We need a small tracked bomb-disposal robot with an arm, for police teams who work inside buses, trains and flats. Their big robots don't fit, so a person in a suit walks in. It has to pass a 480 mm aisle, with a chassis under 1 m long and 60 mm clear under the belly. 68 kg all-up, so two people can lift it. It should do 7 km/h on the flat, drive up a 25 degree ramp, and climb ordinary stairs without going over backwards.

The arm must carry 8 kg at full stretch, get its fingertips 900 mm ahead of the tracks and 1.3 m up, and grip parcels up to 220 mm wide. If power fails, it must not drop what it holds. The operator needs a view from at least 750 mm up. Teams will also clamp their own recoilless disruptor on it: a 25.4 mm barrel, with up to 1.5 kN of kick left over. Nothing may fire until someone has armed the robot on the spot. It gets hosed down afterwards, so IP65. The vans charge at 24 V, and a job lasts two hours, most of it standing still and working the arm.

We'd build about 60 a year. I want parts and labour near €30,000 each. We're a sheet-metal and machining shop with a welder and a small rubber press. The tooling budget stretches to a couple of simple rubber moulds, but not to dies or injection tools, and our hobber only cuts plain spur teeth.

**Design reasoning**

**What sets the loads**

Turning on the spot loads the tracks harder than the ramp does. I count on 72.5 kg until I have weighed parts. With 610 mm of track on the floor and friction of 0.6, the scrub moment is 0.6 × 711 N × 0.61 m / 4 = 65 N m. Over a track gauge of 354 mm that is 184 N a side. The ramp takes 711 × sin 25° = 300 N for both sides together. For the arm, 8 kg at 1.16 m from the shoulder is 91 N m, and I estimate the arm's own weight at another 53, so 144 N m in all.

**Fitting the drive into 430 mm**

Two 76 mm tracks and a 240 mm hull, with a gap of 19 mm beside each track, come to 430 mm, which leaves 25 mm a side in the aisle. The hull is 230 mm inside. Two 138 mm drive motors end to end would need 276 mm, so they lie across the hull one behind the other, 95 mm apart, and each reaches its side by chain. Each gives 21 N m at 195 rpm. At the track cord's radius of 108.6 mm that is 193 N a side and 8.0 km/h, just enough for the turn before losses. The peak of 40 N m, or 368 N a side, covers those losses, and stairs: at 35° the weight takes 711 × sin 35° / 2 = 204 N a side.

A toothed sprocket driving each track would be simpler, but a thrown track then strands the robot beside a bomb. I chain the three wheels of each side together and let their rubber tyres drive the track by friction, so the robot can still leave on its wheels. At peak torque a chain pulls 40 / 0.0229 = 1.75 kN, about a fifth of 06B chain's breaking load.

The price of this is track tension. The front axle must slide, 4 mm back and 12 mm forward, and its chain must follow. That chain has three spare pitches, laid in an S over two idlers, one of which slides.

Each 20 mm steel axle runs in two 6004 bearings 22 mm apart, with the wheel 51 mm from the inner one. Half the robot on one wheel at 3 g is 1.1 kN, so the outer bearing sees 1.1 × 51 / 22 = 2.6 kN against a static rating of 5.

For stairs I considered powered flippers, which mean more drives, more mass and more cost. A hand-set bar behind the hull does the one job needed. Swung down, it moves the rear support about 215 mm behind the rear axle. Two ball lock pins hold it in any of four positions.

**Where the arm stands**

With the turret over the middle axle the fingertips would end only about 770 mm ahead of the tracks. I put it 245 mm forward, and the batteries, motors and mast go behind it. The links are 427 mm, 380 mm and 390 mm to the shut tips. The upper arm ends in a crank that sets the elbow off the tube's line, so the forearm can swing 260° and fold against the tube.

**Joints that hold when power fails**

Precision reducers with brakes would be more efficient, but four of them would eat too much of €30,000. I use single-start worms with lead angles near 5°, driven by bought gear motors that also carry spring brakes. I count on only 0.36 efficiency:

- Shoulder: 16 × 35 × 0.36 = 202 N m, against 144 needed.
- Elbow: 8.2 × 36 × 0.36 = 106 N m, against about 75.
- Wrist: 4.1 × 34 × 0.36 = 50 N m, against about 31.
- Turret: 4.2 × 44 × 0.36 = 67 N m, against 144 × sin 25° = 61 when slewing on the ramp. That is too close for an estimated arm and a guessed efficiency: the arm has to be weighed and the drive measured before release.

The worms are 42CrMo4, turned, hardened and polished. Their bronze wheels need throated teeth, which our hobber can't cut, so those are bought. The turret turns on a crossed roller bearing rated 29.5 kN. The arm's moment on its 85 mm roller circle is worth 2 × 144 / 0.085 = 3.4 kN.

The upper arm is 90 × 45 × 3 aluminium tube. With 8 kg at full stretch its bending stress stays under 10 MPa even beside the hand hole, and the disruptor's worst 640 N m makes it about 45, against a yield near 275, so strength doesn't set the wall; it also has to take M3 threads. The forearm is milled from a block, because two gearboxes need true bearing seats. At the elbow's drive it is 35 mm deep inside, exactly the motor's square. The next motor size, 42 mm, would make it 48 mm thick instead of 41.

**Claw and disruptor**

A cable through the roll joint would limit its turning, so the grip motor rides inside the roll spindle and is fed by a slip ring. Its screw pushes a nut with 2,500 N, and parallel links keep the tips square. Before friction, each jaw presses with at least about 175 N. Holding 8 kg between rubber pads at friction 0.5 takes 78 N. Near full opening the linkage raises each jaw's force to about 1 kN, so the pivot pins are hardened stainless. Fingers and links are 7075.

The disruptor's cradle sits on the forearm, tilted 10° so that the barrel's line passes 6 mm from the elbow axis when seen from the side. Its kick then hardly turns that joint. The barrel's line lies 62 mm off the forearm's face, so the foot takes 93 N m. Three M6 screws share that, the farthest carrying about 1.1 kN, and two dowels take the shear.

**Making sixty a year**

The hull is laser-cut 5052 sheet, which bends to a 6 mm inside radius without cracking, welded and then coated. Blocks and shafts are milled and turned. The camera housing and claw cover are sintered PA12, which needs no tool. Only tracks and tyres are moulded, each in a two-part mould. The track's loop is 866 mm long, so whether its mould fits our small press has to be settled before it is ordered. The track is built round a polyester ply that carries its pull, and its steel guides are screwed on.

The mast folds and slides by hand, since it is set once per job. Only the camera's pan and tilt are powered.

**Power, firing and cables**

Two 12.8 V, 8 Ah lithium iron phosphate blocks give 205 Wh. Lead blocks would be cheaper and easier to replace, but at 2.6 kg each instead of 1.1 they would bring the robot, too heavy as it is, to 75.5 kg. To feed both drives, the blocks must give 50 A, and 100 A for ten seconds. The tool outputs stay disconnected until a key on the rear wall is turned and relays pull in.

The arm's cable rises through the turret's 17 mm bore to a plug box, then runs through the hollow shoulder shaft and up the tube. It passes elbow and wrist in outside loops. The mast has a coiled lead.

**Assembly and service**

The hull is welded and coated first, then gets axles, motors, chains and electronics. Each outboard axle bearing is pressed onto the bare axle before the pair enters its housing, because in the housing the seal covers the back of its inner ring. The turret drive is built under the deck, which then goes on as one unit. Arm, claw, batteries, mast and tracks follow. Gearbox cases and covers are reamed together for their dowels.

In service, once the track is off, a wheel comes off with a lynch pin and one nut, the arm unplugs at the turret, and the batteries lift out through a deck hatch. Resetting the front chain after taking up a worn track means lifting the deck, which I accept.

**Check against the brief**

The model that follows doesn't yet have the weight cuts I call for under mass, nor firing positions for the disruptor. Both hold up its release, and so do the figures for the reach limits under full stretch.

- Aisle: met, 430 mm wide.
- Chassis length: met, 904 mm with the bar raised.
- Clearance: met, 69 mm under the lowest screw heads.
- Mass: missed. My estimate is 72.5 kg, even with lithium blocks. Taking out 2.2 kg of batteries for the lift still leaves about 70. So 4.5 kg must come out, and has to be found in the solid tyres and milled parts once they are weighed.
- Speed: met, 8.0 km/h at the motors' rating.
- Ramp: to be tested. The motors give 387 N continuously, so 87 N is left for rolling losses.
- Stairs: to be tested, for track grip, for balance on the bar, and for the 50 A main fuse and the batteries' ten-second limit, since both motors at their peak draw 86 A. At 35° the weight alone takes more than they give continuously, so how long they can climb before overheating has to be worked out.
- 8 kg at full stretch: met on drive torque, except for the turret on the ramp, which isn't shown yet. Straight out to the side it is close to tipping: load and arm pull with 10.5 kg m against 12.0 holding. Taking another 4.5 kg out of hull and wheels, on average 0.21 m from the tipping edge, leaves only 12.0 − 4.5 × 0.21 = 11.1. The operator must draw the arm in before slewing, and the main board enforces this. At each turret angle it limits the reach, as if the arm always held 8 kg, so that load and arm never pull with more than 85 % of what holds. Three quarters would bar full stretch even straight ahead, where they pull with 13.5 kg m about the front axle: at 68 kg the robot without its arm weighs about 55, and holds with about 55 × 0.305 = 16.8. A tilt sensor on the board lets it allow for slopes. This costs reach to the side, where full stretch is therefore missed: 10.5 is more than 85 % of 11.1. The buyer has yet to say whether full stretch ahead is enough. The board's figures have to be worked out from the lightened robot's weights.
- Reach: met. Even with the jaws fully open the tips get 938 mm ahead of the tracks and 1.45 m up.
- Parcel width: met, 250 mm between the pads.
- Holding without power: to be tested. The arm's joints have brakes, but the grip has none and relies on its screw alone.
- View: met, camera axis at 827 mm, and 177 mm higher with the mast out.
- Disruptor: missed. The barrel fits, but with the upper arm square to the shot, 1.5 kN × 0.427 m puts 640 N m on the shoulder, over twice its drive's peak. The barrel also lies 82 mm to one side of the arm, so a level shot puts 1.5 kN × 0.082 m = 123 N m on the turret, whose drive peaks at 100. Firing positions need limits, which have to be worked out from tipping and from what the shoulder's and turret's worm gears can hold, and then tested with the kick. The main board must keep the tool relays open outside them.
- Arming: to be tested.
- IP65: to be tested.
- 24 V: met by the pack, with a 24 V charger made for lithium iron phosphate, and set to make up for the charging diode's drop. The charging leads are sized for 2 A, so a full charge takes over four hours. Whether the vans carry such a charger still has to be asked.
- Two hours: to be tested. I count on 95 % of the blocks' rated charge, which allows 205 × 0.95 / 2 = 97 W on average. Lead gives only about three quarters of its charge over two hours, and would allow 72. At full drive current, 45 A, the batteries last about ten minutes.
- Cost: not costed. Parts and shop hours have to be priced against the €30,000 before release. Worm drives, the hand-set mast and bar, and only two kinds of moulded part serve it; the lithium blocks add to it.

design.py (build123d, millimetres) builds the pieces and their assembly, and ends with product, the parts list, where each made piece names the folder of its shop programs. Its other words: bodies: what moves as one, the first standing still; joins: how the copies of a body hold; joints: a tree, each at 0 in the pose drawn; stops: copies that meet at the end of a range; loops: pins that close a linkage; couples: gears, screws, belts and cables; springs: their two ends; order: each copy with the way it comes from, and how far; show: about six seconds of the product at work; yearly: how many are made in a year; spec: the ratings, loads, sizes and flows of such a product; drives: what moves each axis; tools: tool points with their payload; harnesses: wires and cables with their ends, holds and runs, cut to length; tolerances: datums, sizes and fits that matter, by piece. Part 1 of 6:

FILE: design.py
"""Tracked bomb-disposal robot: six chain-driven wheels in two tracks, a five-axis turret arm with a claw, and a camera mast."""

import functools
import math
from collections import defaultdict, namedtuple
from contextlib import contextmanager

from build123d import *


# The chassis has x forward, y to the left and z up. The arm's links have x along the link and z to the robot's right.
TURRET_ANGLE, UPPER_ANGLE, FORE_ANGLE, CLAW_ANGLE, ROLL_ANGLE, FINGER_ANGLE = -14, 123, 25, -36, 80, 18
TILT_ANGLE, FLIP_ANGLE = -26, 115

# Hull
HULL_FRONT, HULL_REAR, HULL_HALF, HULL_WALL, HULL_BEND, HULL_SLOPE = 360, -365, 120, 4, 6, 36
BELLY_Z, DECK_Z, DECK_T, GASKET_T, RIM_T, RIM_W = 74, 200, 6, 1, 6, 18
SIDE_T, FOAM_T = 5, 1.5  # the gaskets' foam is squeezed by a third
RIM_Z = DECK_Z - DECK_T - GASKET_T - RIM_T
FLOOR_Z = BELLY_Z + HULL_WALL
HULL_PROFILE = [(HULL_REAR, RIM_Z), (HULL_REAR, BELLY_Z + HULL_SLOPE), (HULL_REAR + HULL_SLOPE, BELLY_Z),
                (HULL_FRONT - HULL_SLOPE, BELLY_Z), (HULL_FRONT, BELLY_Z + HULL_SLOPE), (HULL_FRONT, RIM_Z)]
RAIL_Y, RAIL_SIDE, RAIL_ENDS, RAIL_SCREWS, STRIP_T = 110, 20, (-275, 325), (-245, -65, 115, 295), 6
DECK_SCREWS = [(x, y) for x in (HULL_REAR + 10, HULL_FRONT - 10) for y in (-45, 45)]
RIM_SCREWS = DECK_SCREWS + [(x, y) for x in RAIL_SCREWS for y in (-RAIL_Y, RAIL_Y)]
LID_ENDS, LID_HALF, LID_H, LID_WALL, LID_TOP = (-335, -45), 96, 20, 11, 6
LID_SCREWS = [(x, y) for x in (-315, -190, -65) for y in (-90.5, 90.5)]
BUMPER_Z, BUMPER_T, EYE_Y, LATCH_Y, LATCH_SCREWS = 128, 12, 70, 103, (140, 165)
KEEPER_SCREWS = [(HULL_FRONT - 26, -7), (HULL_FRONT - 26, 7)]
DRIVE_CAMERA_Z, DRIVE_CAMERA_SCREWS = 164, [(-18, 0), (18, 0)]
TETHER_AT, MAIN_SWITCH_AT, CHARGER_AT, STOP_AT, KEY_SWITCH_AT = (-44, 126), (0, 128), (44, 128), (-44, 163), (44, 163)  # in the rear wall
POST_AT, POST_SIDE, POST_H, AERIAL_AT = (-347, 108), 20, 116, (-14, 26)
TERMINALS = [(x, y) for x in (-280, -262, -244, -226) for y in (-62, -44)]
VENT_AT, MAST_GLAND_AT, AERIAL_GLANDS, GLAND_D = (138, -42), (-80, 70), [(-100, 168), (100, 168)], 10
LID_PORTS = [(-70, -16), (-70, 16)]
SKID_Y, SKID_T, SKID_L, SKID_Z = 192, 6, 86, (48, 112)
FLIP_AT, FLIP_L, FLIP_D, FLIP_Y, FLIP_T, FLIP_SWING = (-384, 128), 172, 26, 66, 8, 103
FLIP_SLOT, FLIP_INDEX, FLIP_STEPS, PIN_FREE, PIN_PULL = 18, 35, 3, 15, 25  # the pins leave the arms, then the quadrants
FLIP_GAP, FLIP_PLAY, QUADRANT_T, QUADRANT_TAB = 2, 1, 8, (2, 32)  # washers locate the frame on the right; it floats on the left
QUADRANT_Y = FLIP_Y + FLIP_T + FLIP_GAP + QUADRANT_T / 2

# Inside the hull
BATTERY, BATTERY_X, BATTERY_POSTS = (151, 65, 95), 36, [(63, -20), (63, 20)]
CARRIER_T, CARRIER_HALF, CARRIER_H, PACK_PLAY = 2, 79.5, 114, 1.5  # takes blocks that are 1 wider and 2 longer
STRAP_T, STRAP_W, STRAP_Y = 1, 20, 40
PACK_W = 2 * (BATTERY[1] + 2 * STRAP_T)
HATCH_HALF, HATCH_T, HATCH_PAD = (80.5, 88), DECK_T - GASKET_T, (120, 7, 3)
HATCH_SCREWS = [(BATTERY_X + x, y) for x in (-74, 74) for y in (-72, 0, 72)]
TRAY_Z, TRAY_T = 170, 3
DRIVER_AT, DRIVER_SCREWS = (166, -45), [(-48, -30), (48, 30)]
CONTACTOR_AT, FUSE_AT, POWER_SCREWS = (203, 35), (135, 35), [(0, -26), (0, 26)]
RADIO_AT, RADIO_SCREWS = (-292, 0), [(0, -46), (0, 46)]
MAIN_BOARD, MAIN_BOARD_AT, MAIN_BOARD_HOLES = (100, 110), (-165, 0), [(x, y) for x in (-45, 45) for y in (-30, 30)] + [(0, -50), (0, 50)]
JOINT_BOARD, JOINT_BOARD_HOLES, BOARD_T, STANDOFF_H = (92, 42), [(-41, -16), (41, 16)], 1.6, 5
TURRET_BOARD_AT, MAST_BOARD_AT, FORE_BOARDS_AT = (272, 50), (-275, 10), [(100, -11), (205, -11)]

# Running gear
CHAIN_PITCH, SPROCKET_TEETH, SPROCKET_W = 9.525, 15, 5.3  # ISO 606 06B-1
AXLE_LINKS, MOTOR_LINKS = 32, {"right": 10, "left": 20}  # chain pitches between the shafts
AXLE_PITCH, AXLE_Z = AXLE_LINKS * CHAIN_PITCH, 128
AXLES = {"rear": -AXLE_PITCH, "middle": 0, "front": AXLE_PITCH}
SIDES = {"right": -1, "left": 1}
OUTER_CHAIN, INNER_CHAIN = -13, -30  # from the hull's outer face
MOTOR_X = {side: links * CHAIN_PITCH - AXLE_PITCH for side, links in MOTOR_LINKS.items()}
MOTOR_Y, MOTOR_PCD, MOTOR_TRAVEL, BRACKET_T, BRACKET_SCREWS = 68, 64, 6, 12, (-34, 34)
BRACKET_FOOT_SCREWS = (*BRACKET_SCREWS, -11.5, 11.5)  # their friction holds the chain's pull
HOUSING_PCD, HOUSING_FLANGE, WHEEL_PCD, SPOKES, LYNCH_Z = 62, 7, 98, 6, 87
# The rear axle slides 4 each way to tension its chain. The front one goes 4 back, where the track is slack, and 12 forward from
# where it stands, which is the track's 400 N of tension (0.4 % of stretch) when it is new
AXLE_TRAVEL, TRACK_TRAVEL, SLIDING_D, SLIDING_FLANGE = 8, 16, 88, 9
FRONT_SHIFT = (TRACK_TRAVEL - AXLE_TRAVEL) / 2
SLIDING_SCREWS = [(x, y) for x in (-14, 14) for y in (-31, 31)]
JACK_X, JACK_W, JACK_T, JACK_L = 49, 20, 10, 30
# The front chain's spare pitches lie in an S over two idlers. The rear idler slides: the S holds 42 at its lowest and 3 at its highest
SPARE_LINKS, IDLER_TEETH, IDLER_BORE, IDLER_PLATE_T, SLOT_NUT = 3, 11, 16, 5, (10, 15)
TAKE_UP_AT, TAKE_UP_ENDS, IDLER_AT = (46, 12.5), (4, 38), (88, 19)  # from the middle axle
IDLER_PLATE_Y = HULL_HALF - RIM_W - IDLER_PLATE_T
TRACK_Y, TRACK_W, TYRE_R, TYRE_W, WHEEL_R = 177, 76, 104, 56, 80
BELT_IN, BELT_OUT, LUGS, RIBS_A_LUG = 106.5, 112, 32, 4
CORD_IN, CORD_T = 108, 1.2
SQUEEZE = 0.5  # by which the tensioned track's ribs press into the tyres, and the guides' screws into the belt
GUIDE_HALF, GUIDE_W, GUIDE_H, GUIDE_T, GUIDE_SCREW = 35, 20, 50, 3, 23

# Worm drives. Motor faces follow NEMA 17, 14 and 11.
Worm = namedtuple("Worm", "name module pitch_d thread collar_d collar bearing journal bearing_d bearing_w bore pin shim")
Gear = namedtuple("Gear", "worm teeth face bore hub_d hub_l collar_d")
Motor = namedtuple("Motor", "side holes screw pilot shaft reach pin_at block block_screw block_screws")
SHOULDER_WORM = Worm("Shoulder worm", 2.5, 26.5, 19, 20, 31, "7202", 15, 35, 11, 10, 4, 25)
BIG_WORM = Worm("Big worm", 2, 22, 17, 16, 27, "7001", 12, 28, 8, 8, 3, 20)
SMALL_WORM = Worm("Small worm", 1.5, 18, 11, 13, 20, "7900", 10, 22, 6, 6, 2.5, 16)
GEARS = {"Turret": Gear(BIG_WORM, 44, 18, 30, 46, 20, 40), "Shoulder": Gear(SHOULDER_WORM, 35, 22, 30, 50, 28, 38),
         "Elbow": Gear(BIG_WORM, 36, 18, 30, None, 19, 36), "Wrist": Gear(SMALL_WORM, 34, 14, 20, 34, 23, 23.5)}
MOTOR_42 = Motor(42, 31, 3, 22, 10, 28, 22, 16, None, None)
MOTOR_35 = Motor(35, 26, 3, 22, 8, 27, 22, 17, 4, (12, 7.5))
MOTOR_28 = Motor(28, 23, 2.5, 18, 6, 22, 18.5, 14, 3, (9.5, 6.5))
TONGUE_H, TONGUE_W, TONGUE_L, BACKLASH = 2, 24, 10, 0.2
SHIM_T, PIN_FLOAT = 0.5, 1  # shims are picked from 0.1 to 1 to take a worm's end play out; its cross pin floats in a slot of the motor's shaft
BLOCK_DOWEL, DOWEL_OUT = (4, 8), 2.8
KEYS = {14: (5, 5), 17: (5, 5), 20: (6, 6), 25: (8, 7), 30: (8, 7)}  # DIN 6885: width and height by shaft
KEY_DEPTH = {14: 3, 17: 3, 20: 3.5, 25: 4, 30: 4}

# Turret, from the deck's top
TURRET_X, DISC_D, DISC_Z, DISC_TOP = 245, 176, 3, 15
SLEW_Z, SLEW_H, SLEW_INNER_PCD, SLEW_OUTER_PCD = -21, 15, 65, 105  # crossed roller bearing 55 x 120 x 15
TURRET_FLOOR = -29
TURRET_DRIVE_Z, TURRET_BOTTOM = TURRET_FLOOR - MOTOR_35.side / 2, TURRET_FLOOR - MOTOR_35.side
TURRET_CASE_SCREWS = [(x, y) for x in (-55, 55) for y in (-55, 55)]
CASE_COVER_SCREWS, CASE_COVER_DOWELS = [(-39, -39), (39, -39)], [(-46, 30), (46, 30)]
TURRET_SWING, TURRET_STOP_R, STOP_GROOVE, SPINDLE_TOP = 130, 53, 5.5, DISC_TOP + 4
PLUG_BOX, PLUG_BOX_TOP, PLUG_LID_T = (-40, 20, -23, 23), DISC_TOP + 42, 2  # the shoulder motor and the arm unplug here
PLUG_BOX_SCREWS = [(x, y) for x in (-36, 16) for y in (-19, 19)]
TURRET_SOCKETS, SOCKET_D, SOCKET_L = {"Motor socket": (-9, 44), "Arm socket": (9, 44)}, 14, 8

# Shoulder and upper arm
SHOULDER_X, SHOULDER_H = 6, 121
CASE_IN, CASE_FLOOR, CASE_HALF, COVER_T = 24.5, 32.5, 50, 3
CASE_OUT, CASE_LID_T = CASE_FLOOR + MOTOR_42.side, 5
SHOULDER_COVER_SCREWS, SHOULDER_DOWELS = [(side * x, y) for x, y in ((39, 39), (45.5, -26), (42, -108)) for side in (-1, 1)], [(-42, -93), (42, -93)]
FOOT_SCREWS, FOOT_Z, FOOT_H = (-62, 62), 33, 10
RETAINER_Z, RETAINER_T, RETAINER_PCD = CASE_IN + 15, 2.5, 63  # the case's bearing locates the shaft both ways
LAMPS_AT = [(-62, -37), (-90, -37)]
TUBE_ENDS, TUBE_FRONT, TUBE_BACK, TUBE_HALF, TUBE_WALL = (-30, 370), -35, 55, 22.5, 3
HUB_END, CRANK_START, SEAT_WALL, SEAT_R, SEAT_SPARE = 40, 311, 2.6, 6.5, 0.5  # both ends of the bore are milled to size for their blocks
HUB_SCREWS, CRANK_SCREWS = (-16, 26), [(360, -21), (340, -6), (360, 14), (352, 39)]
ACCESS_SCREWS, FLANK_SCREWS = [(x, y) for x in (72, 150, 188) for y in (6, 46)], [(318, 16), (318, 43)]
HUB_FLANK_SCREW, CRANK_FLANK_SCREW = (33, 32), (318, -11)
FRONT_SCREWS = [(44 + 51 * k, 14) for k in range(6)]
ELBOW_AT, CHEEK_T, CHEEK_CLIP_AT, TUBE_GLAND_AT = (394, -165), 20, (378, -105), (290, 30)

# Forearm
FORE_L, FORE_HALF, FORE_WALL, WRIST_TILT, SEAL_Z, SEAL_W = 380, 20.5, 3, 3, 18.5, 2.5
FORE_OUTLINE = [(-51, -43, 42), (424, -43, 42), (424, 20, 40), (419, 55, 7.5), (262, 48, 60), (172, 68, 100), (-51, 68, 9)]
FORE_RIBS = [(47, 28.5), (341, 17)]  # place and top of the walls between gears and boards; the covers meet on them
ELBOW_PLATE_SCREWS, ELBOW_DOWELS = [(-46, 14), (39, -38)], [(-41, -19), (40, -27)]
WRIST_PLATE_SCREWS, WRIST_DOWELS = [(349, -38), (419, 6)], [(405, -30), (348, -26)]
FORE_LID_SCREWS = [(54, -37), (152, -37), (262, -37), (334, -37), (54, 20), (192, 57), (240, 47), (334, 8)]
FORE_SCREWS, FORE_DOWELS = ELBOW_PLATE_SCREWS + FORE_LID_SCREWS + WRIST_PLATE_SCREWS, ELBOW_DOWELS + WRIST_DOWELS
FORE_GLAND_AT, WRIST_GLAND_AT, AIM_GLAND_AT, FORE_PORTS = (206, 22), (300, -6), (272, -20), [(298, -25), (325, -20)]
CRADLE_AT, CRADLE_TILT, CRADLE_HALF, CRADLE_Z = (228, 34), 10, 40, 36
CRADLE_FOOT, CRADLE_SCREWS, CRADLE_DOWELS = (-94, -24, -10, 10), [(x, 0) for x in (-85, -59, -33)], [(-72, 0), (-46, 0)]
SPINE_Z, SPINE = 9.5, [(47, 140, 11.5, 28.5), (120, 222, 11.5, 32), (184, 222, 20, 70), (148, 157, -45, 20)]  # ribs that take the recoil from the foot into three walls
LEAD_CLAMPS, LEAD_CLAMP_SCREWS, NOSE_PLUG_ANGLE = [(84, -26), (124, -26)], [(-12, 0), (12, 0)], -40
RECOIL = 1500  # newtons that a recoilless disruptor leaves over; the cradle is for such tools
SLEEVE_L, ROD_D, CLAMP_X, CLAMP_T, CLAMP_Z = 52, 17, -160, 20, 62
AIM_CAMERA_AT, SMALL_CAMERA_SCREWS = (-2, 14), (-14, -3)

# Claw
CLAW_IN, CLAW_HALF, CLAW_TRAY, CLAW_BACK, CLAW_L, HEAD_T, CLAW_FLOOR = -28, 33, 26, -33, 170, 22, 5
CLAW_AXIS, CLAW_FRONT = CLAW_IN - CLAW_HALF, CLAW_L - HEAD_T
CLAW_PCD, GUARD_POST_AT, GUARD_Z, GUARD_CLIP_AT, ROLL_MOTOR_X = 55, (130, -21), 26, (34, -12), 73
HEAD_SCREWS = [(y, z) for y in (-27, 27) for z in (-35, -47)]
CLAW_COVER_SCREWS = [(x, y) for x in (36, 100) for y in (-28, 28)]
ROLL_BRACKET_SCREWS, CLAW_PLUG_AT, CLAW_CAMERA_X, CLAW_LEAD_X = (-12, 12), (63, -23), 130, 138
PALM_Z, PALM_T, PALM_HALF, PALM_PLATE_T = 7, 18, 12.6, 4
GRIP_MOTOR_Z, GRIP_MOTOR_L, GRIP_PIN_Z, THRUST_Z, THRUST_H, THRUST_PLATE_D = 3.5, 72, 11.5, 17, 5, 33
FINGER_T, LINK_T, LINK_Y, FORK_HALF, TIP_HALF = 8, 3, 4.3, 7.6, 10.5
PALM_SCREWS, PALM_PLATE_SCREWS = [(x, y) for x in (-21, 21) for y in (-7, 7)], (-15, 15)
INNER_PIVOT, LINK_OFFSET, LINK_L, FINGER_BOW, LINK_BOW, TIP_L = (30, 44), (24, -14), 110, 12, 6, 68
FINGER_SHUT, FINGER_OPEN, FINGER_MID, NUT_PIN_X, GRIP_MOTOR_SCREWS = -10, 74, 32, 16, [(-10.5, 0), (10.5, 0)]

# Mast, from the lid's top, and camera head, from the yoke's underside
MAST_AT, MAST_PIVOT, MAST_ENDS, MAST_SECTION, MAST_PLATE = (-250, 40), 130, (80, 406), (60, 40, 2.5), 8
MAST_FOOT_SCREWS, MAST_CHEEK_SCREWS, MAST_STOP, MAST_STOP_D = [(x, y) for x in (-66, 22) for y in (-10, 10)], (-45, 5), (-36, 94), 12
SLIDE_X, SLIDE_SIDE, SLIDE_WALL, SLIDE_R, SLIDE_ENDS, SHOE_H, COLLAR_H = 8, 30, 2.5, 4, (185, 460), 20, 24
BORE_PLAY, TUBE_PLAY = 0.45, 0.25  # a side, in and round tube as it is extruded
COLLAR_SCREW_X, COLLAR_FRONT_Y, COIL_GUIDE_Z, COIL_END_L = 16, 9.5, 196, 16
PAN_X, PAN_BLOCK_Z, YOKE_Z, YOKE, YOKE_LID_T = 44, (444, 480), 494, (72, 102, 28), 3
TAIL_SCREWS, PAN_LOCK_Z, PAN_SIDE_SCREW_Z = [(-56, -17), (-56, 17)], 473, 453
PAN_MODULE, PAN_TEETH, PINION_TEETH, PAN_GEAR_Z, PAN_FACE, PAN_BACKLASH = 0.8, 80, 19, 18, 6, 0.08
PAN_MOTOR_Y = PAN_MODULE * (PAN_TEETH + PINION_TEETH) / 2
YOKE_SCREWS = [(x, y) for x in (-30, 30) for y in (-44, 44)]
YOKE_ARM, YOKE_ARM_Y, YOKE_ARM_SCREWS, TILT_H, YOKE_PLUGS = (46, 98, 18), 42, [(-17, 12.5), (17, 12.5)], 82, [(-11, 15), (11, 15)]
TILT_DOWN, TILT_UP, TILT_STOP_R, TILT_LUG = -45, 90, 11, 50
YOKE_COVER_SCREWS, TILT_MOTOR_SCREWS, CASE_BACK_SCREWS = [(x, y) for x in (-19, 19) for y in (22, 92)], [(0, -14), (0, -28)], [(y, z) for y in (-16, 16) for z in (-32.5, 32.5)]

CLEARANCE = {2: 2.4, 2.5: 2.9, 3: 3.4, 4: 4.5, 5: 5.5, 6: 6.6, 8: 9}
COARSE = {2: 0.4, 2.5: 0.45, 3: 0.5, 4: 0.7, 5: 0.8, 6: 1, 8: 1.25, 12: 1.75}
SEAT_GRIP, JOURNAL_GRIP = 0.02, 0.01  # ball bearings sit in N7 seats, on k5 journals
CUTTER_R = 4.3  # inside corners that an end mill of 8 leaves
CUT, BOTH = Mode.SUBTRACT, (-1, 1)
X, Y, Z = Vector(1, 0, 0), Vector(0, 1, 0), Vector(0, 0, 1)
ALU, SHEET, STRONG_ALU, STEEL, BRONZE = "aluminium 6061-T6", "aluminium 5052-H32", "aluminium 7075-T6", "alloy steel 42CrMo4", "phosphor bronze"
ANODISED, BLACK, BLACK_PLASTIC, BRIGHT = "black anodised", "#1c1d20 paint", "#1c1d20 plastic", "stainless steel"
PIECES, MAKERS = {}, {}


def made(name, material=ALU, finish=ANODISED, **words):
    """Lists a piece that the shop makes."""
    def listed(maker):
        PIECES[name], MAKERS[name] = {"folder": maker.__name__[5:], "material": material, "finish": finish, **words}, maker
        return maker
    return listed


def bought(name, sold_as, *sizes, **words):
    """Lists a standard part or unit; the sizes go to its function."""
    def listed(maker):
        PIECES[name], MAKERS[name] = {"bought": sold_as, **words}, functools.partial(maker, *sizes)
        return maker
    return listed


def thread(d, start, end, male=False, pitch=None):
    return {"male": male, "d": d, "pitch": pitch or COARSE[d], "from": list(start), "to": list(end)}


def polar(radius, angle, about=(0, 0)):
    return about[0] + radius * math.cos(math.radians(angle)), about[1] + radius * math.sin(math.radians(angle))


def bolt_circle(pcd, count, start=0):
    return [polar(pcd / 2, start + 360 * k / count) for k in range(count)]


def square(spacing):
    return [(x * spacing / 2, y * spacing / 2) for x in (-1, 1) for y in (-1, 1)]


def frame(at=(0, 0, 0), z=Z, x=None):
    return Location(Plane(at, x_dir=x or (Y if abs(Vector(z).X) > 0.9 else X), z_dir=z))


def point(place, *at):
    return [round(v, 4) for v in (place * Pos(*at)).position] if at else point(place, 0, 0, 0)


def direction(place, way=Z):
    return [round(v, 6) for v in (place * Pos(way)).position - place.position]


# ---------------------------------------------------------------- Features

def outline(corners):
    """A sketch through corners (x, y) or (x, y, radius)."""
    with BuildSketch() as sketch:
        area = sum(a[0] * b[1] - a[1] * b[0] for a, b in zip(corners, corners[1:] + corners[:1]))
        Polygon(*[c[:2] for c in corners[::1 if area > 0 else -1]], align=None)
        for x, y, radius in (c for c in corners if len(c) == 3):
            fillet(sketch.vertices().sort_by_distance((x, y, 0))[0], radius)
    return sketch.sketch


def rectangle(x0, x1, y0, y1, radius=0):
    return outline([(x, y, radius) if radius else (x, y) for x, y in ((x0, y0), (x1, y0), (x1, y1), (x0, y1))])


def pad(sketch, start, end, mode=Mode.ADD, plane=Plane.XY):
    """Extrudes a sketch between two heights over a plane."""
    extrude(plane.offset(start) * sketch, amount=end - start, dir=plane.z_dir, mode=mode)


def block(x0, x1, y0, y1, z0, z1, radius=0, mode=Mode.ADD):
    pad(rectangle(x0, x1, y0, y1, radius), z0, z1, mode)


def on_axis(axis, at, height):
    """The point at this height along x, y or z; at gives the other two coordinates in their order."""
    return Vector(*at[:"xyz".index(axis)], height, *at["xyz".index(axis):])


def rounds(d, start, end, places=((0, 0),), axis="z", mode=Mode.ADD, end_d=None):
    """Cylinders, or cones that run to end_d, from start to end along an axis."""
    way, base = on_axis(axis, (0, 0), math.copysign(1, end - start)), (Align.CENTER, Align.CENTER, Align.MIN)
    with Locations(*[frame(on_axis(axis, at, start), way) for at in places]):
        if end_d is None:
            Cylinder(d / 2, abs(end - start), align=base, mode=mode)
        else:
            Cone(d / 2, end_d / 2, abs(end - start), align=base, mode=mode)


def holes(d, start, end, places=((0, 0),), axis="z"):
    rounds(d, start, end, places, axis, CUT)


def seat(d, start, end, places=((0, 0),), axis="z", lead=0.5):
    """A bore with a lead-in chamfer at its mouth."""
    holes(d, start, end, places, axis)
    rounds(d + 2 * lead, start, start + math.copysign(lead, end - start), places, axis, CUT, d)


def countersunk(m, start, end, places=((0, 0),), axis="z"):
    """Clearance holes for ISO 10642 heads."""
    seat(CLEARANCE[m], start, end, places, axis, (2.24 * m - CLEARANCE[m]) / 2)


def turned(profile):
    """Revolves a half section (radius, z) about z."""
    revolve(Plane.XZ * outline(profile), Axis.Z)


def stepped(start, steps, bore=0, lead=0.5):
    """A turned piece from z = start through steps (diameter, to z), chamfered at both ends."""
    corners = [p for (d, z1), z0 in zip(steps, [start] + [z for _, z in steps]) for p in ((d / 2, z0), (d / 2, z1))]
    (r0, _), (r1, end) = corners[0], corners[-1]
    inside = [(bore / 2 + lead, end), (bore / 2, end - lead), (bore / 2, start + lead), (bore / 2 + lead, start)] if bore else [(0, end), (0, start)]
    turned([(r0 - lead, start), (r0, start + lead), *corners[1:-1], (r1, end - lead), (r1 - lead, end), *inside])


def key_seat(shaft, z0, z1, sides=(1,)):
    """DIN 6885 pockets on the +x (1) and -x (-1) side of a shaft along z, for square-ended keys from z0 to z1."""
    with BuildSketch() as pocket:
        with Locations((0, (z0 + z1) / 2)):
            SlotCenterToCenter(z1 - z0, KEYS[shaft][0], rotation=90)
    for side in sides:
        pad(pocket.sketch, *sorted((side * (shaft / 2 - KEY_DEPTH[shaft]), side * (shaft / 2 + 0.5))), CUT, Plane.YZ)


def keyway_top(shaft):
    return shaft / 2 - KEY_DEPTH[shaft] + KEYS[shaft][1] + 0.3


def keyway(shaft, z0, z1, at=(0, 0), angles=(0,)):
    """Broached DIN 6885 keyways in a bore along z, at these angles from +x."""
    for angle in angles:
        pad(Pos(*at) * Rot(0, 0, angle) * rectangle(0, keyway_top(shaft), -KEYS[shaft][0] / 2, KEYS[shaft][0] / 2), z0, z1, CUT)


def slots(travel, width, places, angle=0):
    with BuildSketch() as sketch:
        with Locations(*places):
            SlotCenterToCenter(travel, width, rotation=angle)
    return sketch.sketch


def arc_slot(radius, start, swing, width, about=(0, 0)):
    with BuildSketch() as sketch:
        with BuildLine(mode=Mode.PRIVATE):
            way = CenterArc(about, radius, start, swing)
        SlotArc(way, width)
    return sketch.sketch


def folded(path, thickness, radius):
    """The section of a bent sheet that lies on the left of a path, with this inside radius at each corner."""
    ways = [(Vector(*b) - Vector(*a)).normalized() for a, b in zip(path, path[1:])]
    near, far = [], []
    for at, before, after in zip(path, ways[:1] + ways, ways + ways[-1:]):
        across = Vector(*at) + Z.cross(before + after) * (thickness / (1 + before.dot(after)))
        turn = before.cross(after).Z
        radii = [(), ()] if abs(turn) < 1e-6 else [(radius + thickness,), (radius,)][::1 if turn > 0 else -1]
        near.append((*at, *radii[0]))
        far.append((across.X, across.Y, *radii[1]))
    return outline(near + far[::-1])


def gear_outline(module, teeth, backlash):
    """Involute teeth of 20 degrees, the first one on +x."""
    pitch = module * teeth / 2
    base, tip, root = pitch * math.cos(math.radians(20)), pitch + module, pitch - 1.25 * module
    involute = lambda r: math.degrees(math.tan(math.acos(base / r)) - math.acos(base / r))
    half = lambda r: 90 / teeth - math.degrees(backlash / 2 / pitch) + involute(pitch) - involute(max(r, base)) + 6 / teeth * (r == root)
    with BuildSketch() as gear:
        with BuildLine(mode=Mode.PRIVATE) as tooth:
            for side in (-1, 1):
                ThreePointArc(*[polar(r, side * half(r)) for r in (root, pitch - module / 4, tip)])
            Line(polar(tip, -half(tip)), polar(tip, half(tip)))
            Line(polar(root, half(root)), polar(root, 360 / teeth - half(root)))
        add(Face(Wire([Rot(0, 0, 360 * k / teeth) * edge for k in range(teeth) for edge in tooth.edges()])))
    return gear.sketch


def centres(gear):
    return (gear.worm.module * gear.teeth + gear.worm.pitch_d) / 2


def block_screws(gear, motor, place=Location()):
    """Where the screws of a worm's two bearing blocks stand; the worm lies along x on the +y side of its wheel."""
    along, across = motor.block_screws
    return [point(place, i * (gear.worm.collar + along), centres(gear) + j * across, 0)[:2] for i in (-1, 1) for j in (-1, 1)]


def block_dowels(gear, motor, place=Location()):
    """A dowel between each block's screws sets the centre distance and takes the worm's thrust."""
    return [point(place, side * (gear.worm.collar + motor.block_screws[0]), centres(gear), 0)[:2] for side in BOTH]


def on_track(lugs):
    """The place so many lug pitches forward from the top middle of the track: x along it, y outward, the origin on the axles' line."""
    arc, run = math.pi * BELT_OUT, 2 * AXLE_PITCH
    half, s = divmod(lugs * 2 * (arc + run) / LUGS + AXLE_PITCH, arc + run)
    return Rot(0, 0, 180 * half) * Pos(min(s, run) - AXLE_PITCH, 0) * Rot(0, 0, -math.degrees(max(s - run, 0) / BELT_OUT))


ELBOW_DRIVE, WRIST_DRIVE = Rot(0, 180, 0), Pos(FORE_L, 0) * Rot(0, 0, WRIST_TILT)
SHOULDER_DRIVE = Pos(0, 0, CASE_FLOOR + MOTOR_42.side / 2) * Rot(180, 0, 0)
CRADLE_PLACE = Pos(*CRADLE_AT, FORE_HALF) * Rot(0, 0, CRADLE_TILT)


# ---------------------------------------------------------------- Hull

@made("Hull side", SHEET, BLACK)
def make_hull_side():
    with BuildPart() as side:
        pad(outline([HULL_PROFILE[0], *[(*p, HULL_BEND + HULL_WALL) for p in HULL_PROFILE[1:-1]], HULL_PROFILE[-1]]), 0, SIDE_T)
        holes(36, 0, SIDE_T, [(AXLES["rear"], AXLE_Z), (AXLES["middle"], AXLE_Z)])  # the rims keep the inner bearings in
        pad(slots(2 * FRONT_SHIFT, 36, [(AXLES["front"] + FRONT_SHIFT, AXLE_Z)]), 0, SIDE_T, CUT)
        with Locations((AXLES["middle"], AXLE_Z)):
            holes(5, 0, SIDE_T, bolt_circle(HOUSING_PCD, 4, 45))
        with Locations((AXLES["rear"], AXLE_Z), (AXLES["front"] + FRONT_SHIFT, AXLE_Z)):
            holes(5, 0, SIDE_T, SLIDING_SCREWS)
    return side.part


@made("Belly", SHEET, BLACK)
def make_belly():
    with BuildPart() as belly:
        pad(folded(HULL_PROFILE, HULL_WALL, HULL_BEND), SIDE_T - HULL_HALF, HULL_HALF - SIDE_T, plane=Plane.XZ)
        with BuildSketch(Plane.XY.offset(BELLY_Z)):  # the motors slide to tension their chains
            with Locations(*[(MOTOR_X[s] + x, SIDES[s] * (MOTOR_Y + BRACKET_T / 2)) for s in SIDES for x in BRACKET_FOOT_SCREWS]):
                SlotCenterToCenter(MOTOR_TRAVEL, CLEARANCE[6])
        extrude(amount=HULL_WALL, mode=CUT)
        for m, places, screws in ((4, [DRIVER_AT], DRIVER_SCREWS), (4, [CONTACTOR_AT, FUSE_AT], POWER_SCREWS), (4, [RADIO_AT], RADIO_SCREWS), (3, [TURRET_BOARD_AT], JOINT_BOARD_HOLES)):
            with Locations(*places):
                holes(m, BELLY_Z, FLOOR_Z, screws)
        front, rear = (HULL_FRONT, HULL_FRONT - HULL_WALL), (HULL_REAR, HULL_REAR + HULL_WALL)
        for wall in (front, rear):
            holes(24.5, *wall, [(0, DRIVE_CAMERA_Z)], "x")
            holes(3, *wall, [(y, DRIVE_CAMERA_Z + z) for y, z in DRIVE_CAMERA_SCREWS], "x")
        holes(CLEARANCE[6], *front, [(-EYE_Y, BUMPER_Z), (EYE_Y, BUMPER_Z)], "x")
        holes(4, *front, [(y, z) for y in (-LATCH_Y, LATCH_Y) for z in LATCH_SCREWS], "x")
        for d, at in ((12, TETHER_AT), (16, MAIN_SWITCH_AT), (20, CHARGER_AT), (22, STOP_AT), (16, KEY_SWITCH_AT)):
            holes(d, *rear, [at], "x")
        holes(GLAND_D, *rear, AERIAL_GLANDS, "x")
        half, (low, high) = QUADRANT_T / 2 + 0.15, (FLIP_AT[1] + z for z in QUADRANT_TAB)
        for y in (-QUADRANT_Y, QUADRANT_Y):  # these slots place the quadrants, whose tabs are welded all round
            pad(rectangle(y - half, y + half, low - 0.15, high + 0.15), *rear, CUT, Plane.YZ)
    return belly.part


def hull_frame(thickness, hole):
    block(HULL_REAR, HULL_FRONT, -HULL_HALF, HULL_HALF, 0, thickness, 2)
    block(HULL_REAR + RIM_W, HULL_FRONT - RIM_W, RIM_W - HULL_HALF, HULL_HALF - RIM_W, 0, thickness, 6, CUT)
    holes(hole, 0, thickness, RIM_SCREWS)


@made("Hull rim", SHEET, BLACK)
def make_hull_rim():
    with BuildPart() as rim:
        hull_frame(RIM_T, 5)
    return rim.part


@made("Deck gasket", "foam", "black rubber")
def make_deck_gasket():
    with BuildPart() as gasket:
        hull_frame(FOAM_T, 10)
    return gasket.part


def hatch_outline(spare):
    x, y = HATCH_HALF
    return rectangle(BATTERY_X - x - spare, BATTERY_X + x + spare, -y - spare, y + spare, 8 + spare)


def pack_outline(spare=PACK_PLAY):
    x, y = PACK_W / 2 + spare, CARRIER_HALF + spare
    return rectangle(BATTERY_X - x, BATTERY_X + x, -y, y, spare + 1)


@made("Deck")
def make_deck():
    with BuildPart() as deck:
        block(HULL_REAR, HULL_FRONT, -HULL_HALF, HULL_HALF, 0, DECK_T, 2)
        block(LID_ENDS[0] + LID_WALL, LID_ENDS[1] - LID_WALL, LID_WALL - LID_HALF, LID_HALF - LID_WALL, 0, DECK_T, 8, CUT)
        pad(hatch_outline(0.3), 0, DECK_T, CUT)  # the batteries lift out here
        holes(90, 0, DECK_T, [(TURRET_X, 0)])
        holes(6, 0, DECK_T, [(TURRET_X + TURRET_STOP_R, 0)])
        holes(16, 0, DECK_T, [VENT_AT])
        holes(CLEARANCE[5], 0, DECK_T, RIM_SCREWS)
        holes(4, 0, DECK_T, LID_SCREWS)
        holes(4, 0, DECK_T, [(x, side * LATCH_Y + y) for x, y in KEEPER_SCREWS for side in (-1, 1)])
        countersunk(6, DECK_T, 0, [(TURRET_X + x, y) for x, y in TURRET_CASE_SCREWS])
        countersunk(6, 0, DECK_T, [(POST_AT[0], side * POST_AT[1]) for side in (-1, 1)])
    return deck.part


def lid_walls(low, high):
    block(*LID_ENDS, -LID_HALF, LID_HALF, low, high, 6)
    block(LID_ENDS[0] + LID_WALL, LID_ENDS[1] - LID_WALL, LID_WALL - LID_HALF, LID_HALF - LID_WALL, low, LID_H - LID_TOP, 9, CUT)


@made("Lid gasket", "foam", "black rubber")
def make_lid_gasket():
    with BuildPart() as gasket:
        lid_walls(0, FOAM_T)
        holes(8, 0, FOAM_T, LID_SCREWS)
    return gasket.part


@made("Rear lid")
def make_rear_lid():
    top = (LID_H, LID_H - LID_TOP)
    with BuildPart() as lid:
        lid_walls(GASKET_T, LID_H)
        countersunk(4, LID_H, 0, LID_SCREWS)
        holes(6, *top, [(MAST_AT[0] + x, MAST_AT[1] + y) for x, y in MAST_FOOT_SCREWS])
        holes(6, *top, TERMINALS)
        holes(GLAND_D, *top, [MAST_GLAND_AT, *LID_PORTS])
    return lid.part


@made("Side rail")
def make_side_rail():
    half = RAIL_SIDE / 2
    with BuildPart() as rail:
        block(*RAIL_ENDS, -half, half, -half, half)
        block(*RAIL_ENDS, 2 - half, half - 2, 2 - half, half - 2, mode=CUT)
        holes(CLEARANCE[5], -half, half, [(x, 0) for x in RAIL_SCREWS])
        holes(8.2, half, 0, [(x, 0) for x in RAIL_SCREWS])  # for sleeves that take the screws' load
    return rail.part


@made("Rail strip", "acetal (POM)", "white plastic")
def make_rail_strip():
    with BuildPart() as strip:
        block(*RAIL_ENDS, -10, 22, 0, STRIP_T, 2)
        countersunk(5, STRIP_T, 0, [(x, 0) for x in RAIL_SCREWS])
    return strip.part


@made("Bumper")
def make_bumper():
    with BuildPart() as bumper:
        pad(outline([(0, -87), (BUMPER_T, -87, 3), (BUMPER_T, -58, 7), (24, -46, 7), (24, 46, 7), (BUMPER_T, 58, 7), (BUMPER_T, 87, 3), (0, 87)]), -11, 11)
        holes(CLEARANCE[6], 0, BUMPER_T, [(-EYE_Y, 0), (EYE_Y, 0)], "x")
    return bumper.part


@made("Skid web", SHEET, BLACK)
def make_skid_web():
    lane, clear = TRACK_Y - GUIDE_HALF + GUIDE_T + 10, SKID_Z[0] - GUIDE_T + GUIDE_H + 15
    with BuildPart() as web:  # its underside stays 15 over the guides' legs when the track is pushed up against the skid
        pad(outline([(HULL_HALF, clear + 4), (lane, clear, 10), (SKID_Y, 78), (SKID_Y, 110), (HULL_HALF, 154)]), 0, SKID_T)
    return web.part


@made("Skid", SHEET, BLACK)
def make_skid():
    half, (low, high) = SKID_L / 2, SKID_Z
    with BuildPart() as skid:
        pad(outline([(-half - 14, low, 8), (half + 14, low, 8), (half, high, 3), (-half, high, 3)]), 0, SKID_T)
    return skid.part


@made("Jack lug", ALU, BLACK)
def make_jack_lug():
    with BuildPart() as lug:  # its screw pushes an end axle's housing outward
        block(-JACK_W / 2, JACK_W / 2, 0, SLIDING_FLANGE + 1, 0, JACK_T)
        holes(5, 0, JACK_T, [(0, SLIDING_FLANGE / 2)])
    return lug.part


@made("Idler plate", SHEET, BLACK)
def make_idler_plate():
    (low, high), (width, length) = TAKE_UP_ENDS, SLOT_NUT
    with BuildPart() as plate:  # hangs from the rim
        block(TAKE_UP_AT[0] - 16, IDLER_AT[0] + 16, low - 20, RIM_Z + RIM_T - 1 - AXLE_Z, 0, IDLER_PLATE_T, 3)
        pad(slots(high - low + length, width, [(TAKE_UP_AT[0], (low + high) / 2)], 90), 0, IDLER_PLATE_T, CUT)
        pad(slots(length, width, [IDLER_AT], 90), 0, IDLER_PLATE_T, CUT)
    return plate.part


@made("Cable shelf", SHEET, BLACK)
def make_cable_shelf():
    with BuildPart() as shelf:  # between a rear chain and the motor cable under it
        block(-85, 85, 0, 15, 0, 2, 1)
    return shelf.part


@made("Flip quadrant", SHEET, BLACK)
def make_flip_quadrant():
    wall = HULL_REAR - FLIP_AT[0]
    with BuildPart() as lug:  # a pin in one of the holes carries the robot's weight; the slot ends the swing
        pad(outline([(wall, -12), (wall, 46), (-46, 46, 44), (-46, -42, 16)]), 0, QUADRANT_T)
        block(wall, wall + HULL_WALL, *QUADRANT_TAB, 0, QUADRANT_T)
        holes(10.5, 0, QUADRANT_T)
        holes(8.4, 0, QUADRANT_T, [polar(FLIP_INDEX, FLIP_ANGLE + FLIP_SWING * k / FLIP_STEPS) for k in range(FLIP_STEPS + 1)])
        pad(arc_slot(FLIP_SLOT, FLIP_ANGLE, FLIP_SWING, 6.4), 0, QUADRANT_T, CUT)
    return lug.part


@made("Flip arm")
def make_flip_arm():
    with BuildPart() as arm:
        with BuildSketch():
            with Locations((FLIP_L / 2, 0)):
                SlotCenterToCenter(FLIP_L, 28)
        extrude(amount=FLIP_T)
        holes(8, 0, FLIP_T)
        holes(6, 0, FLIP_T, [(FLIP_SLOT, 0)])
        holes(8.3, 0, FLIP_T, [(FLIP_INDEX, 0)])
        holes(CLEARANCE[8], 0, FLIP_T, [(FLIP_L, 0)])
    return arm.part


@made("Flip bar")
def make_flip_bar():
    with BuildPart() as bar:
        rounds(FLIP_D, -FLIP_Y, FLIP_Y)
        for side in (-1, 1):
            holes(8, side * FLIP_Y, side * (FLIP_Y - 20))
    return bar.part


@made("Aerial post")
def make_aerial_post():
    with BuildPart() as post:
        block(-POST_SIDE / 2, POST_SIDE / 2, -POST_SIDE / 2, POST_SIDE / 2, 0, POST_H)
        holes(6, 0, 18)
        holes(6, POST_H, POST_H - 18)
    return post.part


@made("Aerial bracket")
def make_aerial_bracket():
    with BuildPart() as bracket:
        with BuildSketch():
            SlotCenterPoint(Vector(*AERIAL_AT) / 2, AERIAL_AT, 26)
        extrude(amount=6)
        holes(CLEARANCE[6], 0, 6)
        holes(12, 0, 6, [AERIAL_AT])
    return bracket.part


@made("Hatch frame")
def make_hatch_frame():
    with BuildPart() as ledge:  # bonded under the deck
        pad(hatch_outline(8), 0, DECK_T)
        pad(pack_outline(), 0, DECK_T, CUT)
        holes(4, 0, DECK_T, HATCH_SCREWS)
    return ledge.part


@made("Hatch gasket", "foam", "black rubber")
def make_hatch_gasket():
    with BuildPart() as gasket:
        pad(hatch_outline(0), 0, FOAM_T)
        pad(pack_outline(), 0, FOAM_T, CUT)
        holes(8, 0, FOAM_T, HATCH_SCREWS)
    return gasket.part


@made("Battery hatch")
def make_battery_hatch():
    with BuildPart() as hatch:  # flush with the deck
        pad(hatch_outline(0), 0, HATCH_T)
        countersunk(4, HATCH_T, 0, HATCH_SCREWS)
    return hatch.part


@made("Hatch pad", "foam", "black rubber")
def make_hatch_pad():
    length, width, height = HATCH_PAD
    with BuildPart() as cushion:  # holds the batteries down by their carriers' rims
        block(-length / 2, length / 2, -width / 2, width / 2, 0, height, 1)
    return cushion.part


@made("Battery seat", SHEET, BLACK)
def make_battery_seat():
    with BuildPart() as ring:  # locates both carriers on the floor
        pad(pack_outline(7), 0, HULL_WALL)
        pad(pack_outline(0.7), 0, HULL_WALL, CUT)
    return ring.part


CARRIER_PATH = [(-CARRIER_HALF, CARRIER_H), (-CARRIER_HALF, 0), (CARRIER_HALF, 0), (CARRIER_HALF, CARRIER_H)]


@made("Battery carrier", SHEET, "aluminium")
def make_battery_carrier():
    with BuildPart() as carrier:  # for one block, with a finger slot at each end
        pad(folded(CARRIER_PATH, CARRIER_T, CARRIER_T), -BATTERY[1] / 2, BATTERY[1] / 2, plane=Plane.XZ)
        pad(slots(34, 16, [(0, CARRIER_H - 13)]), -CARRIER_HALF, CARRIER_HALF, CUT, Plane.YZ)
    return carrier.part


TRAY_SCREWS = [(MOTOR_X[s] + x, SIDES[s] * (MOTOR_Y + BRACKET_T / 2)) for s in SIDES for x in BRACKET_SCREWS]


@made("Board tray", ALU, "aluminium")
def make_board_tray():
    with BuildPart() as tray:
        pad(outline([(-254, -82, 5), (-165, -82, 5), (-70, 30, 5), (-70, 82, 5), (-159, 82, 5), (-254, -30, 5)]), 0, TRAY_T)
        block(-322, -110, -40, 40, 0, TRAY_T, 5)
        with BuildSketch():
            with Locations(*TRAY_SCREWS):
                SlotCenterToCenter(MOTOR_TRAVEL, CLEARANCE[4])
        extrude(amount=TRAY_T, mode=CUT)
        for at, screws in ((MAIN_BOARD_AT, MAIN_BOARD_HOLES), (MAST_BOARD_AT, JOINT_BOARD_HOLES)):
            with Locations(at):
                holes(3, 0, TRAY_T, screws)
    return tray.part


def bare_board(size, screws):
    with BuildPart() as board:
        block(-size[0] / 2, size[0] / 2, -size[1] / 2, size[1] / 2, 0, BOARD_T)
        holes(3.2, 0, BOARD_T, screws)
    return board.part


@made("Main board", "FR4", "green plastic")
def make_main_board():
    return bare_board(MAIN_BOARD, MAIN_BOARD_HOLES)


@made("Joint board", "FR4", "green plastic")
def make_joint_board():
    return bare_board(JOINT_BOARD, JOINT_BOARD_HOLES)


# ---------------------------------------------------------------- Running gear: z runs outward from the hull's side

def axle_housing(flange_d, flange_t):
    stepped(0, [(flange_d, flange_t), (50, 43)])
    seat(42 - SEAT_GRIP, 0, 34)  # two 6004 bearings
    holes(35, 34, 41)  # DIN 3760 seal
    holes(28, 41, 43)


@made("Axle housing")
def make_axle_housing():
    with BuildPart() as housing:
        axle_housing(74, HOUSING_FLANGE)
        holes(CLEARANCE[5], 0, HOUSING_FLANGE, bolt_circle(HOUSING_PCD, 4, 45))
    return housing.part


@made("Sliding housing")
def make_sliding_housing():
    with BuildPart() as housing:
        axle_housing(SLIDING_D, SLIDING_FLANGE)
        pad(slots(TRACK_TRAVEL, 5.4, SLIDING_SCREWS), 0, SLIDING_FLANGE, CUT)
    return housing.part


SPROCKET_KEY, COUPLER_KEY = (-28, -10), (50, 72)

@made("Axle", STEEL, "steel", threads=[thread(12, (0, 0, 80), (0, 0, 91), True)])
def make_axle():
    with BuildPart() as axle:
        stepped(-33, [(20 + JOURNAL_GRIP, 12), (25, 22), (20 + JOURNAL_GRIP, 44), (17, 76.5), (9.4, 80), (12, 91)], lead=1)
        key_seat(20, *SPROCKET_KEY)
        key_seat(17, *COUPLER_KEY)
        holes(4, -6, 6, [(0, LYNCH_Z)], "y")
    return axle.part


@made("Wheel coupler")
def make_wheel_coupler():
    with BuildPart() as coupler:
        stepped(44, [(112, 51), (35.9, 78)], 17)
        keyway(17, 44, 78)
        holes(6, 44, 51, bolt_circle(WHEEL_PCD, SPOKES, 180 / SPOKES))
    return coupler.part


WHEEL_Z = TRACK_Y - HULL_HALF


@made("Wheel")
def make_wheel():
    half = TYRE_W / 2
    with BuildPart() as wheel:
        stepped(-half, [(2 * WHEEL_R, half)])
        holes(2 * WHEEL_R - 8, -half, -6)
        holes(36, -6, half)
        with BuildSketch(Plane.XY.offset(-1)) as pockets:  # between the spokes
            Circle(WHEEL_R - 4)
            Circle(27, mode=CUT)
            with PolarLocations(WHEEL_R / 2, SPOKES):
                Rectangle(WHEEL_R, 5, mode=CUT)
            fillet(pockets.vertices(), 6.5)
        extrude(amount=half + 1, mode=CUT)
        holes(CLEARANCE[6], -6, -1, bolt_circle(WHEEL_PCD, SPOKES, 180 / SPOKES))
    return wheel.part


@made("Tyre", "rubber NR", "#2a2b2d rubber")
def make_tyre():
    half, bore = TYRE_W / 2, WHEEL_R + 0.05
    wall = [(bore, half), (86, half), (87, half - 1), (89, half - 1), (90, half), (TYRE_R, half, 10)]
    with BuildPart() as tyre:
        turned([(r, -z, *radius) for r, z, *radius in wall] + wall[::-1])
    return tyre.part


def moulded_belt():
    with BuildPart() as lug:
        pad(outline([(-20, BELT_OUT - 2), (20, BELT_OUT - 2), (10, AXLE_Z), (-10, AXLE_Z)]), -TRACK_W / 2, TRACK_W / 2)
        pad(outline([(BELT_OUT - 2, -37.5), (AXLE_Z, -26), (AXLE_Z, 26), (BELT_OUT - 2, 37.5)]), -20, 20, Mode.INTERSECT, Plane.YZ)
    with BuildPart() as track:
        with BuildSketch():
            SlotCenterToCenter(2 * AXLE_PITCH, 2 * BELT_OUT)
            SlotCenterToCenter(2 * AXLE_PITCH, 2 * BELT_IN, mode=CUT)
            with Locations(*[on_track(k / RIBS_A_LUG + 0.5) * Pos(0, TYRE_R - SQUEEZE + 2) for k in range(LUGS * RIBS_A_LUG) if k % (2 * RIBS_A_LUG)]):
                Rectangle(7, 4)  # ribs that the tyres grip; a guide takes the place of every eighth
        extrude(amount=TRACK_W / 2, both=True)
        with Locations(*[on_track(k) for k in range(LUGS)]):
            add(lug.part)
    return track.part


def cord_ply():
    with BuildPart() as ply:
        with BuildSketch():
            SlotCenterToCenter(2 * AXLE_PITCH, 2 * (CORD_IN + CORD_T))
            SlotCenterToCenter(2 * AXLE_PITCH, 2 * CORD_IN, mode=CUT)
        extrude(amount=TRACK_W / 2, both=True)
        with Locations(*[on_track(k) for k in range(LUGS)]):  # the rubber strikes through the open weave
            holes(10, BELT_IN, BELT_OUT, axis="y")
    return ply.part


def guide_holes():
    with Locations(*[on_track(k + 0.5) for k in range(0, LUGS, 2)]):
        holes(CLEARANCE[4], TYRE_R, BELT_OUT + 1, [(0, -GUIDE_SCREW), (0, GUIDE_SCREW)], "y")


@bought("Track cord", "endless woven polyester belt fabric 76 x 1.2, 200 N/mm", material="polyester webbing", finish="black fabric", grams=150)
def make_track_cord():
    with BuildPart() as cord:  # takes the track's pull
        add(cord_ply())
        guide_holes()
    return cord.part


@made("Track", "rubber NR", "#2a2b2d rubber")
def make_track():
    with BuildPart() as track:
        add(moulded_belt())
        guide_holes()
        add(cord_ply(), mode=CUT)
    return track.part


GUIDE_PATH = [(-GUIDE_HALF, GUIDE_H), (-GUIDE_HALF, 0), (GUIDE_HALF, 0), (GUIDE_HALF, GUIDE_H)]


@made("Track guide", "steel DC01", BLACK)
def make_track_guide():
    with BuildPart() as guide:
        pad(folded(GUIDE_PATH, GUIDE_T, GUIDE_T), -GUIDE_W / 2, GUIDE_W / 2, plane=Plane.XZ)
        with BuildSketch(Plane.YZ):
            SlotOverall(2 * GUIDE_H - 1, GUIDE_W, rotation=90)
            with Locations((0, 28)):
                SlotOverall(33, 10, rotation=90, mode=CUT)
        extrude(amount=GUIDE_HALF + 1, both=True, mode=Mode.INTERSECT)
        holes(4, 0, GUIDE_T, [(-GUIDE_SCREW, 0), (GUIDE_SCREW, 0)])
    return guide.part


@made("Motor bracket", ALU, "aluminium")
def make_motor_bracket():
    low, high = FLOOR_Z - AXLE_Z, TRAY_Z - AXLE_Z
    with BuildPart() as bracket:
        block(-42, 42, low, high, 0, BRACKET_T, 2)
        seat(40, 0, BRACKET_T)
        countersunk(6, BRACKET_T, 0, bolt_circle(MOTOR_PCD, 4, 45))
        holes(6, low, low + 17, [(x, BRACKET_T / 2) for x in BRACKET_FOOT_SCREWS], "y")
        holes(4, high, high - 12, [(x, BRACKET_T / 2) for x in BRACKET_SCREWS], "y")
    return bracket.part


# ---------------------------------------------------------------- Worm drives

def worm_groove(worm):
    """Root radius, and the groove's width there."""
    return worm.pitch_d / 2 - 1.25 * worm.module, worm.module * (math.pi / 2 - 2.5 * math.tan(math.radians(20)))


def worm_crest(worm):
    """Half section of the threaded stretch; its ends are coned, so that the thread runs out blunt."""
    root, tip, cone = worm.collar_d / 2, worm.pitch_d / 2 + worm.module, 1.6 * worm.module
    return [(root, -worm.thread), (tip, cone - worm.thread), (tip, worm.thread - cone), (root, worm.thread)]


def worm_shaft(worm):
    """One right-hand start; the motor's shaft goes into its -z end, and is pinned there."""
    lead, end, (root, width), depth = math.pi * worm.module, worm.collar + worm.bearing_w, worm_groove(worm), 2.5 * worm.module
    mouth = width / 2 + depth * math.tan(math.radians(20))
    with BuildPart() as shaft:
        stepped(-end, [(worm.journal + JOURNAL_GRIP, -worm.collar), (worm.collar_d, worm.collar), (worm.journal + JOURNAL_GRIP, end)])
        turned(worm_crest(worm))
        groove = Plane.XZ * outline([(root, -width / 2), (root + depth, -mouth), (root + depth, mouth), (root, width / 2)])
        one_turn = sweep(groove, Edge.make_helix(lead, lead, worm.pitch_d / 2), is_frenet=True, mode=Mode.PRIVATE)
        for turn in range(-3, 3):
            add(Pos(0, 0, turn * lead) * one_turn, mode=CUT)
        holes(worm.bore, -end, 3 - worm.thread)
        holes(worm.pin, worm.collar_d / 2, -worm.collar_d / 2, [(0, -(worm.thread + worm.collar) / 2)], "x")
    return shaft.part


def tooth_gap(gear, z, outer):
    """The gap on +x that the worm's thread sweeps out of its wheel at height z, from the root to the radius outer."""
    module, worm_r, apart = gear.worm.module, gear.worm.pitch_d / 2, centres(gear)
    root = apart - math.sqrt((worm_r + 1.25 * module) ** 2 - z ** 2)

    def swept(r, side, angle):
        across = apart - r * math.cos(angle)
        half = math.pi * module / 4 + BACKLASH / 2 - (math.hypot(across, z) - worm_r) * math.tan(math.radians(20))
        return math.degrees(angle + (half + side * module / 2 * math.atan2(z, across) - r * math.sin(angle)) / (apart - worm_r))

    def flank(side):
        radii = [root + (outer - root) * share for share in (0.02, 0.12, 0.3, 0.6, 1)]
        return [(*polar(r, side * max(swept(r, side, math.acos(root / r) * k / 40) for k in range(-40, 41))), z) for r in radii]

    with BuildLine(mode=Mode.PRIVATE) as gap:
        left, right = Spline(flank(-1)), Spline(flank(1))
        Line(left @ 0, right @ 0)
        Line(left @ 1, right @ 1)
    return Face(gap.wire())


def make_worm_wheel(gear):
    """The throated rim wraps round the worm, so that each tooth bears along a line."""
    worm, half, end = gear.worm, gear.face / 2, gear.hub_l / 2
    outer = worm.module * (gear.teeth + 2.5) / 2
    sections = [tooth_gap(gear, (half + 0.2) * k / 3, outer + 0.25) for k in range(-3, 4)]
    with BuildPart() as wheel:
        steps = [(gear.collar_d, 0.5 - end), (gear.hub_d, -half), (2 * outer, half), (gear.hub_d, end - 0.5), (gear.collar_d, end)]
        stepped(-end, [(d, to) for d, to in steps if d], gear.bore, 0.3)
        Torus(centres(gear), worm.pitch_d / 2 - worm.module, mode=CUT)
        gap = loft(sections, mode=Mode.PRIVATE)
        with PolarLocations(0, gear.teeth, 180 / gear.teeth):
            add(gap, mode=CUT)
        keyway(gear.bore, -end, end, angles=(0, 180))
    return wheel.part


for axis_name, size in GEARS.items():
    bought(f"{axis_name} worm wheel", f"throated worm wheel, spun-cast CuSn12Ni, module {size.worm.module}, {size.teeth} teeth, for a one-start worm of {size.worm.pitch_d}, bore {size.bore} H7, two keyways",
           size, material=BRONZE, finish="bronze")(make_worm_wheel)
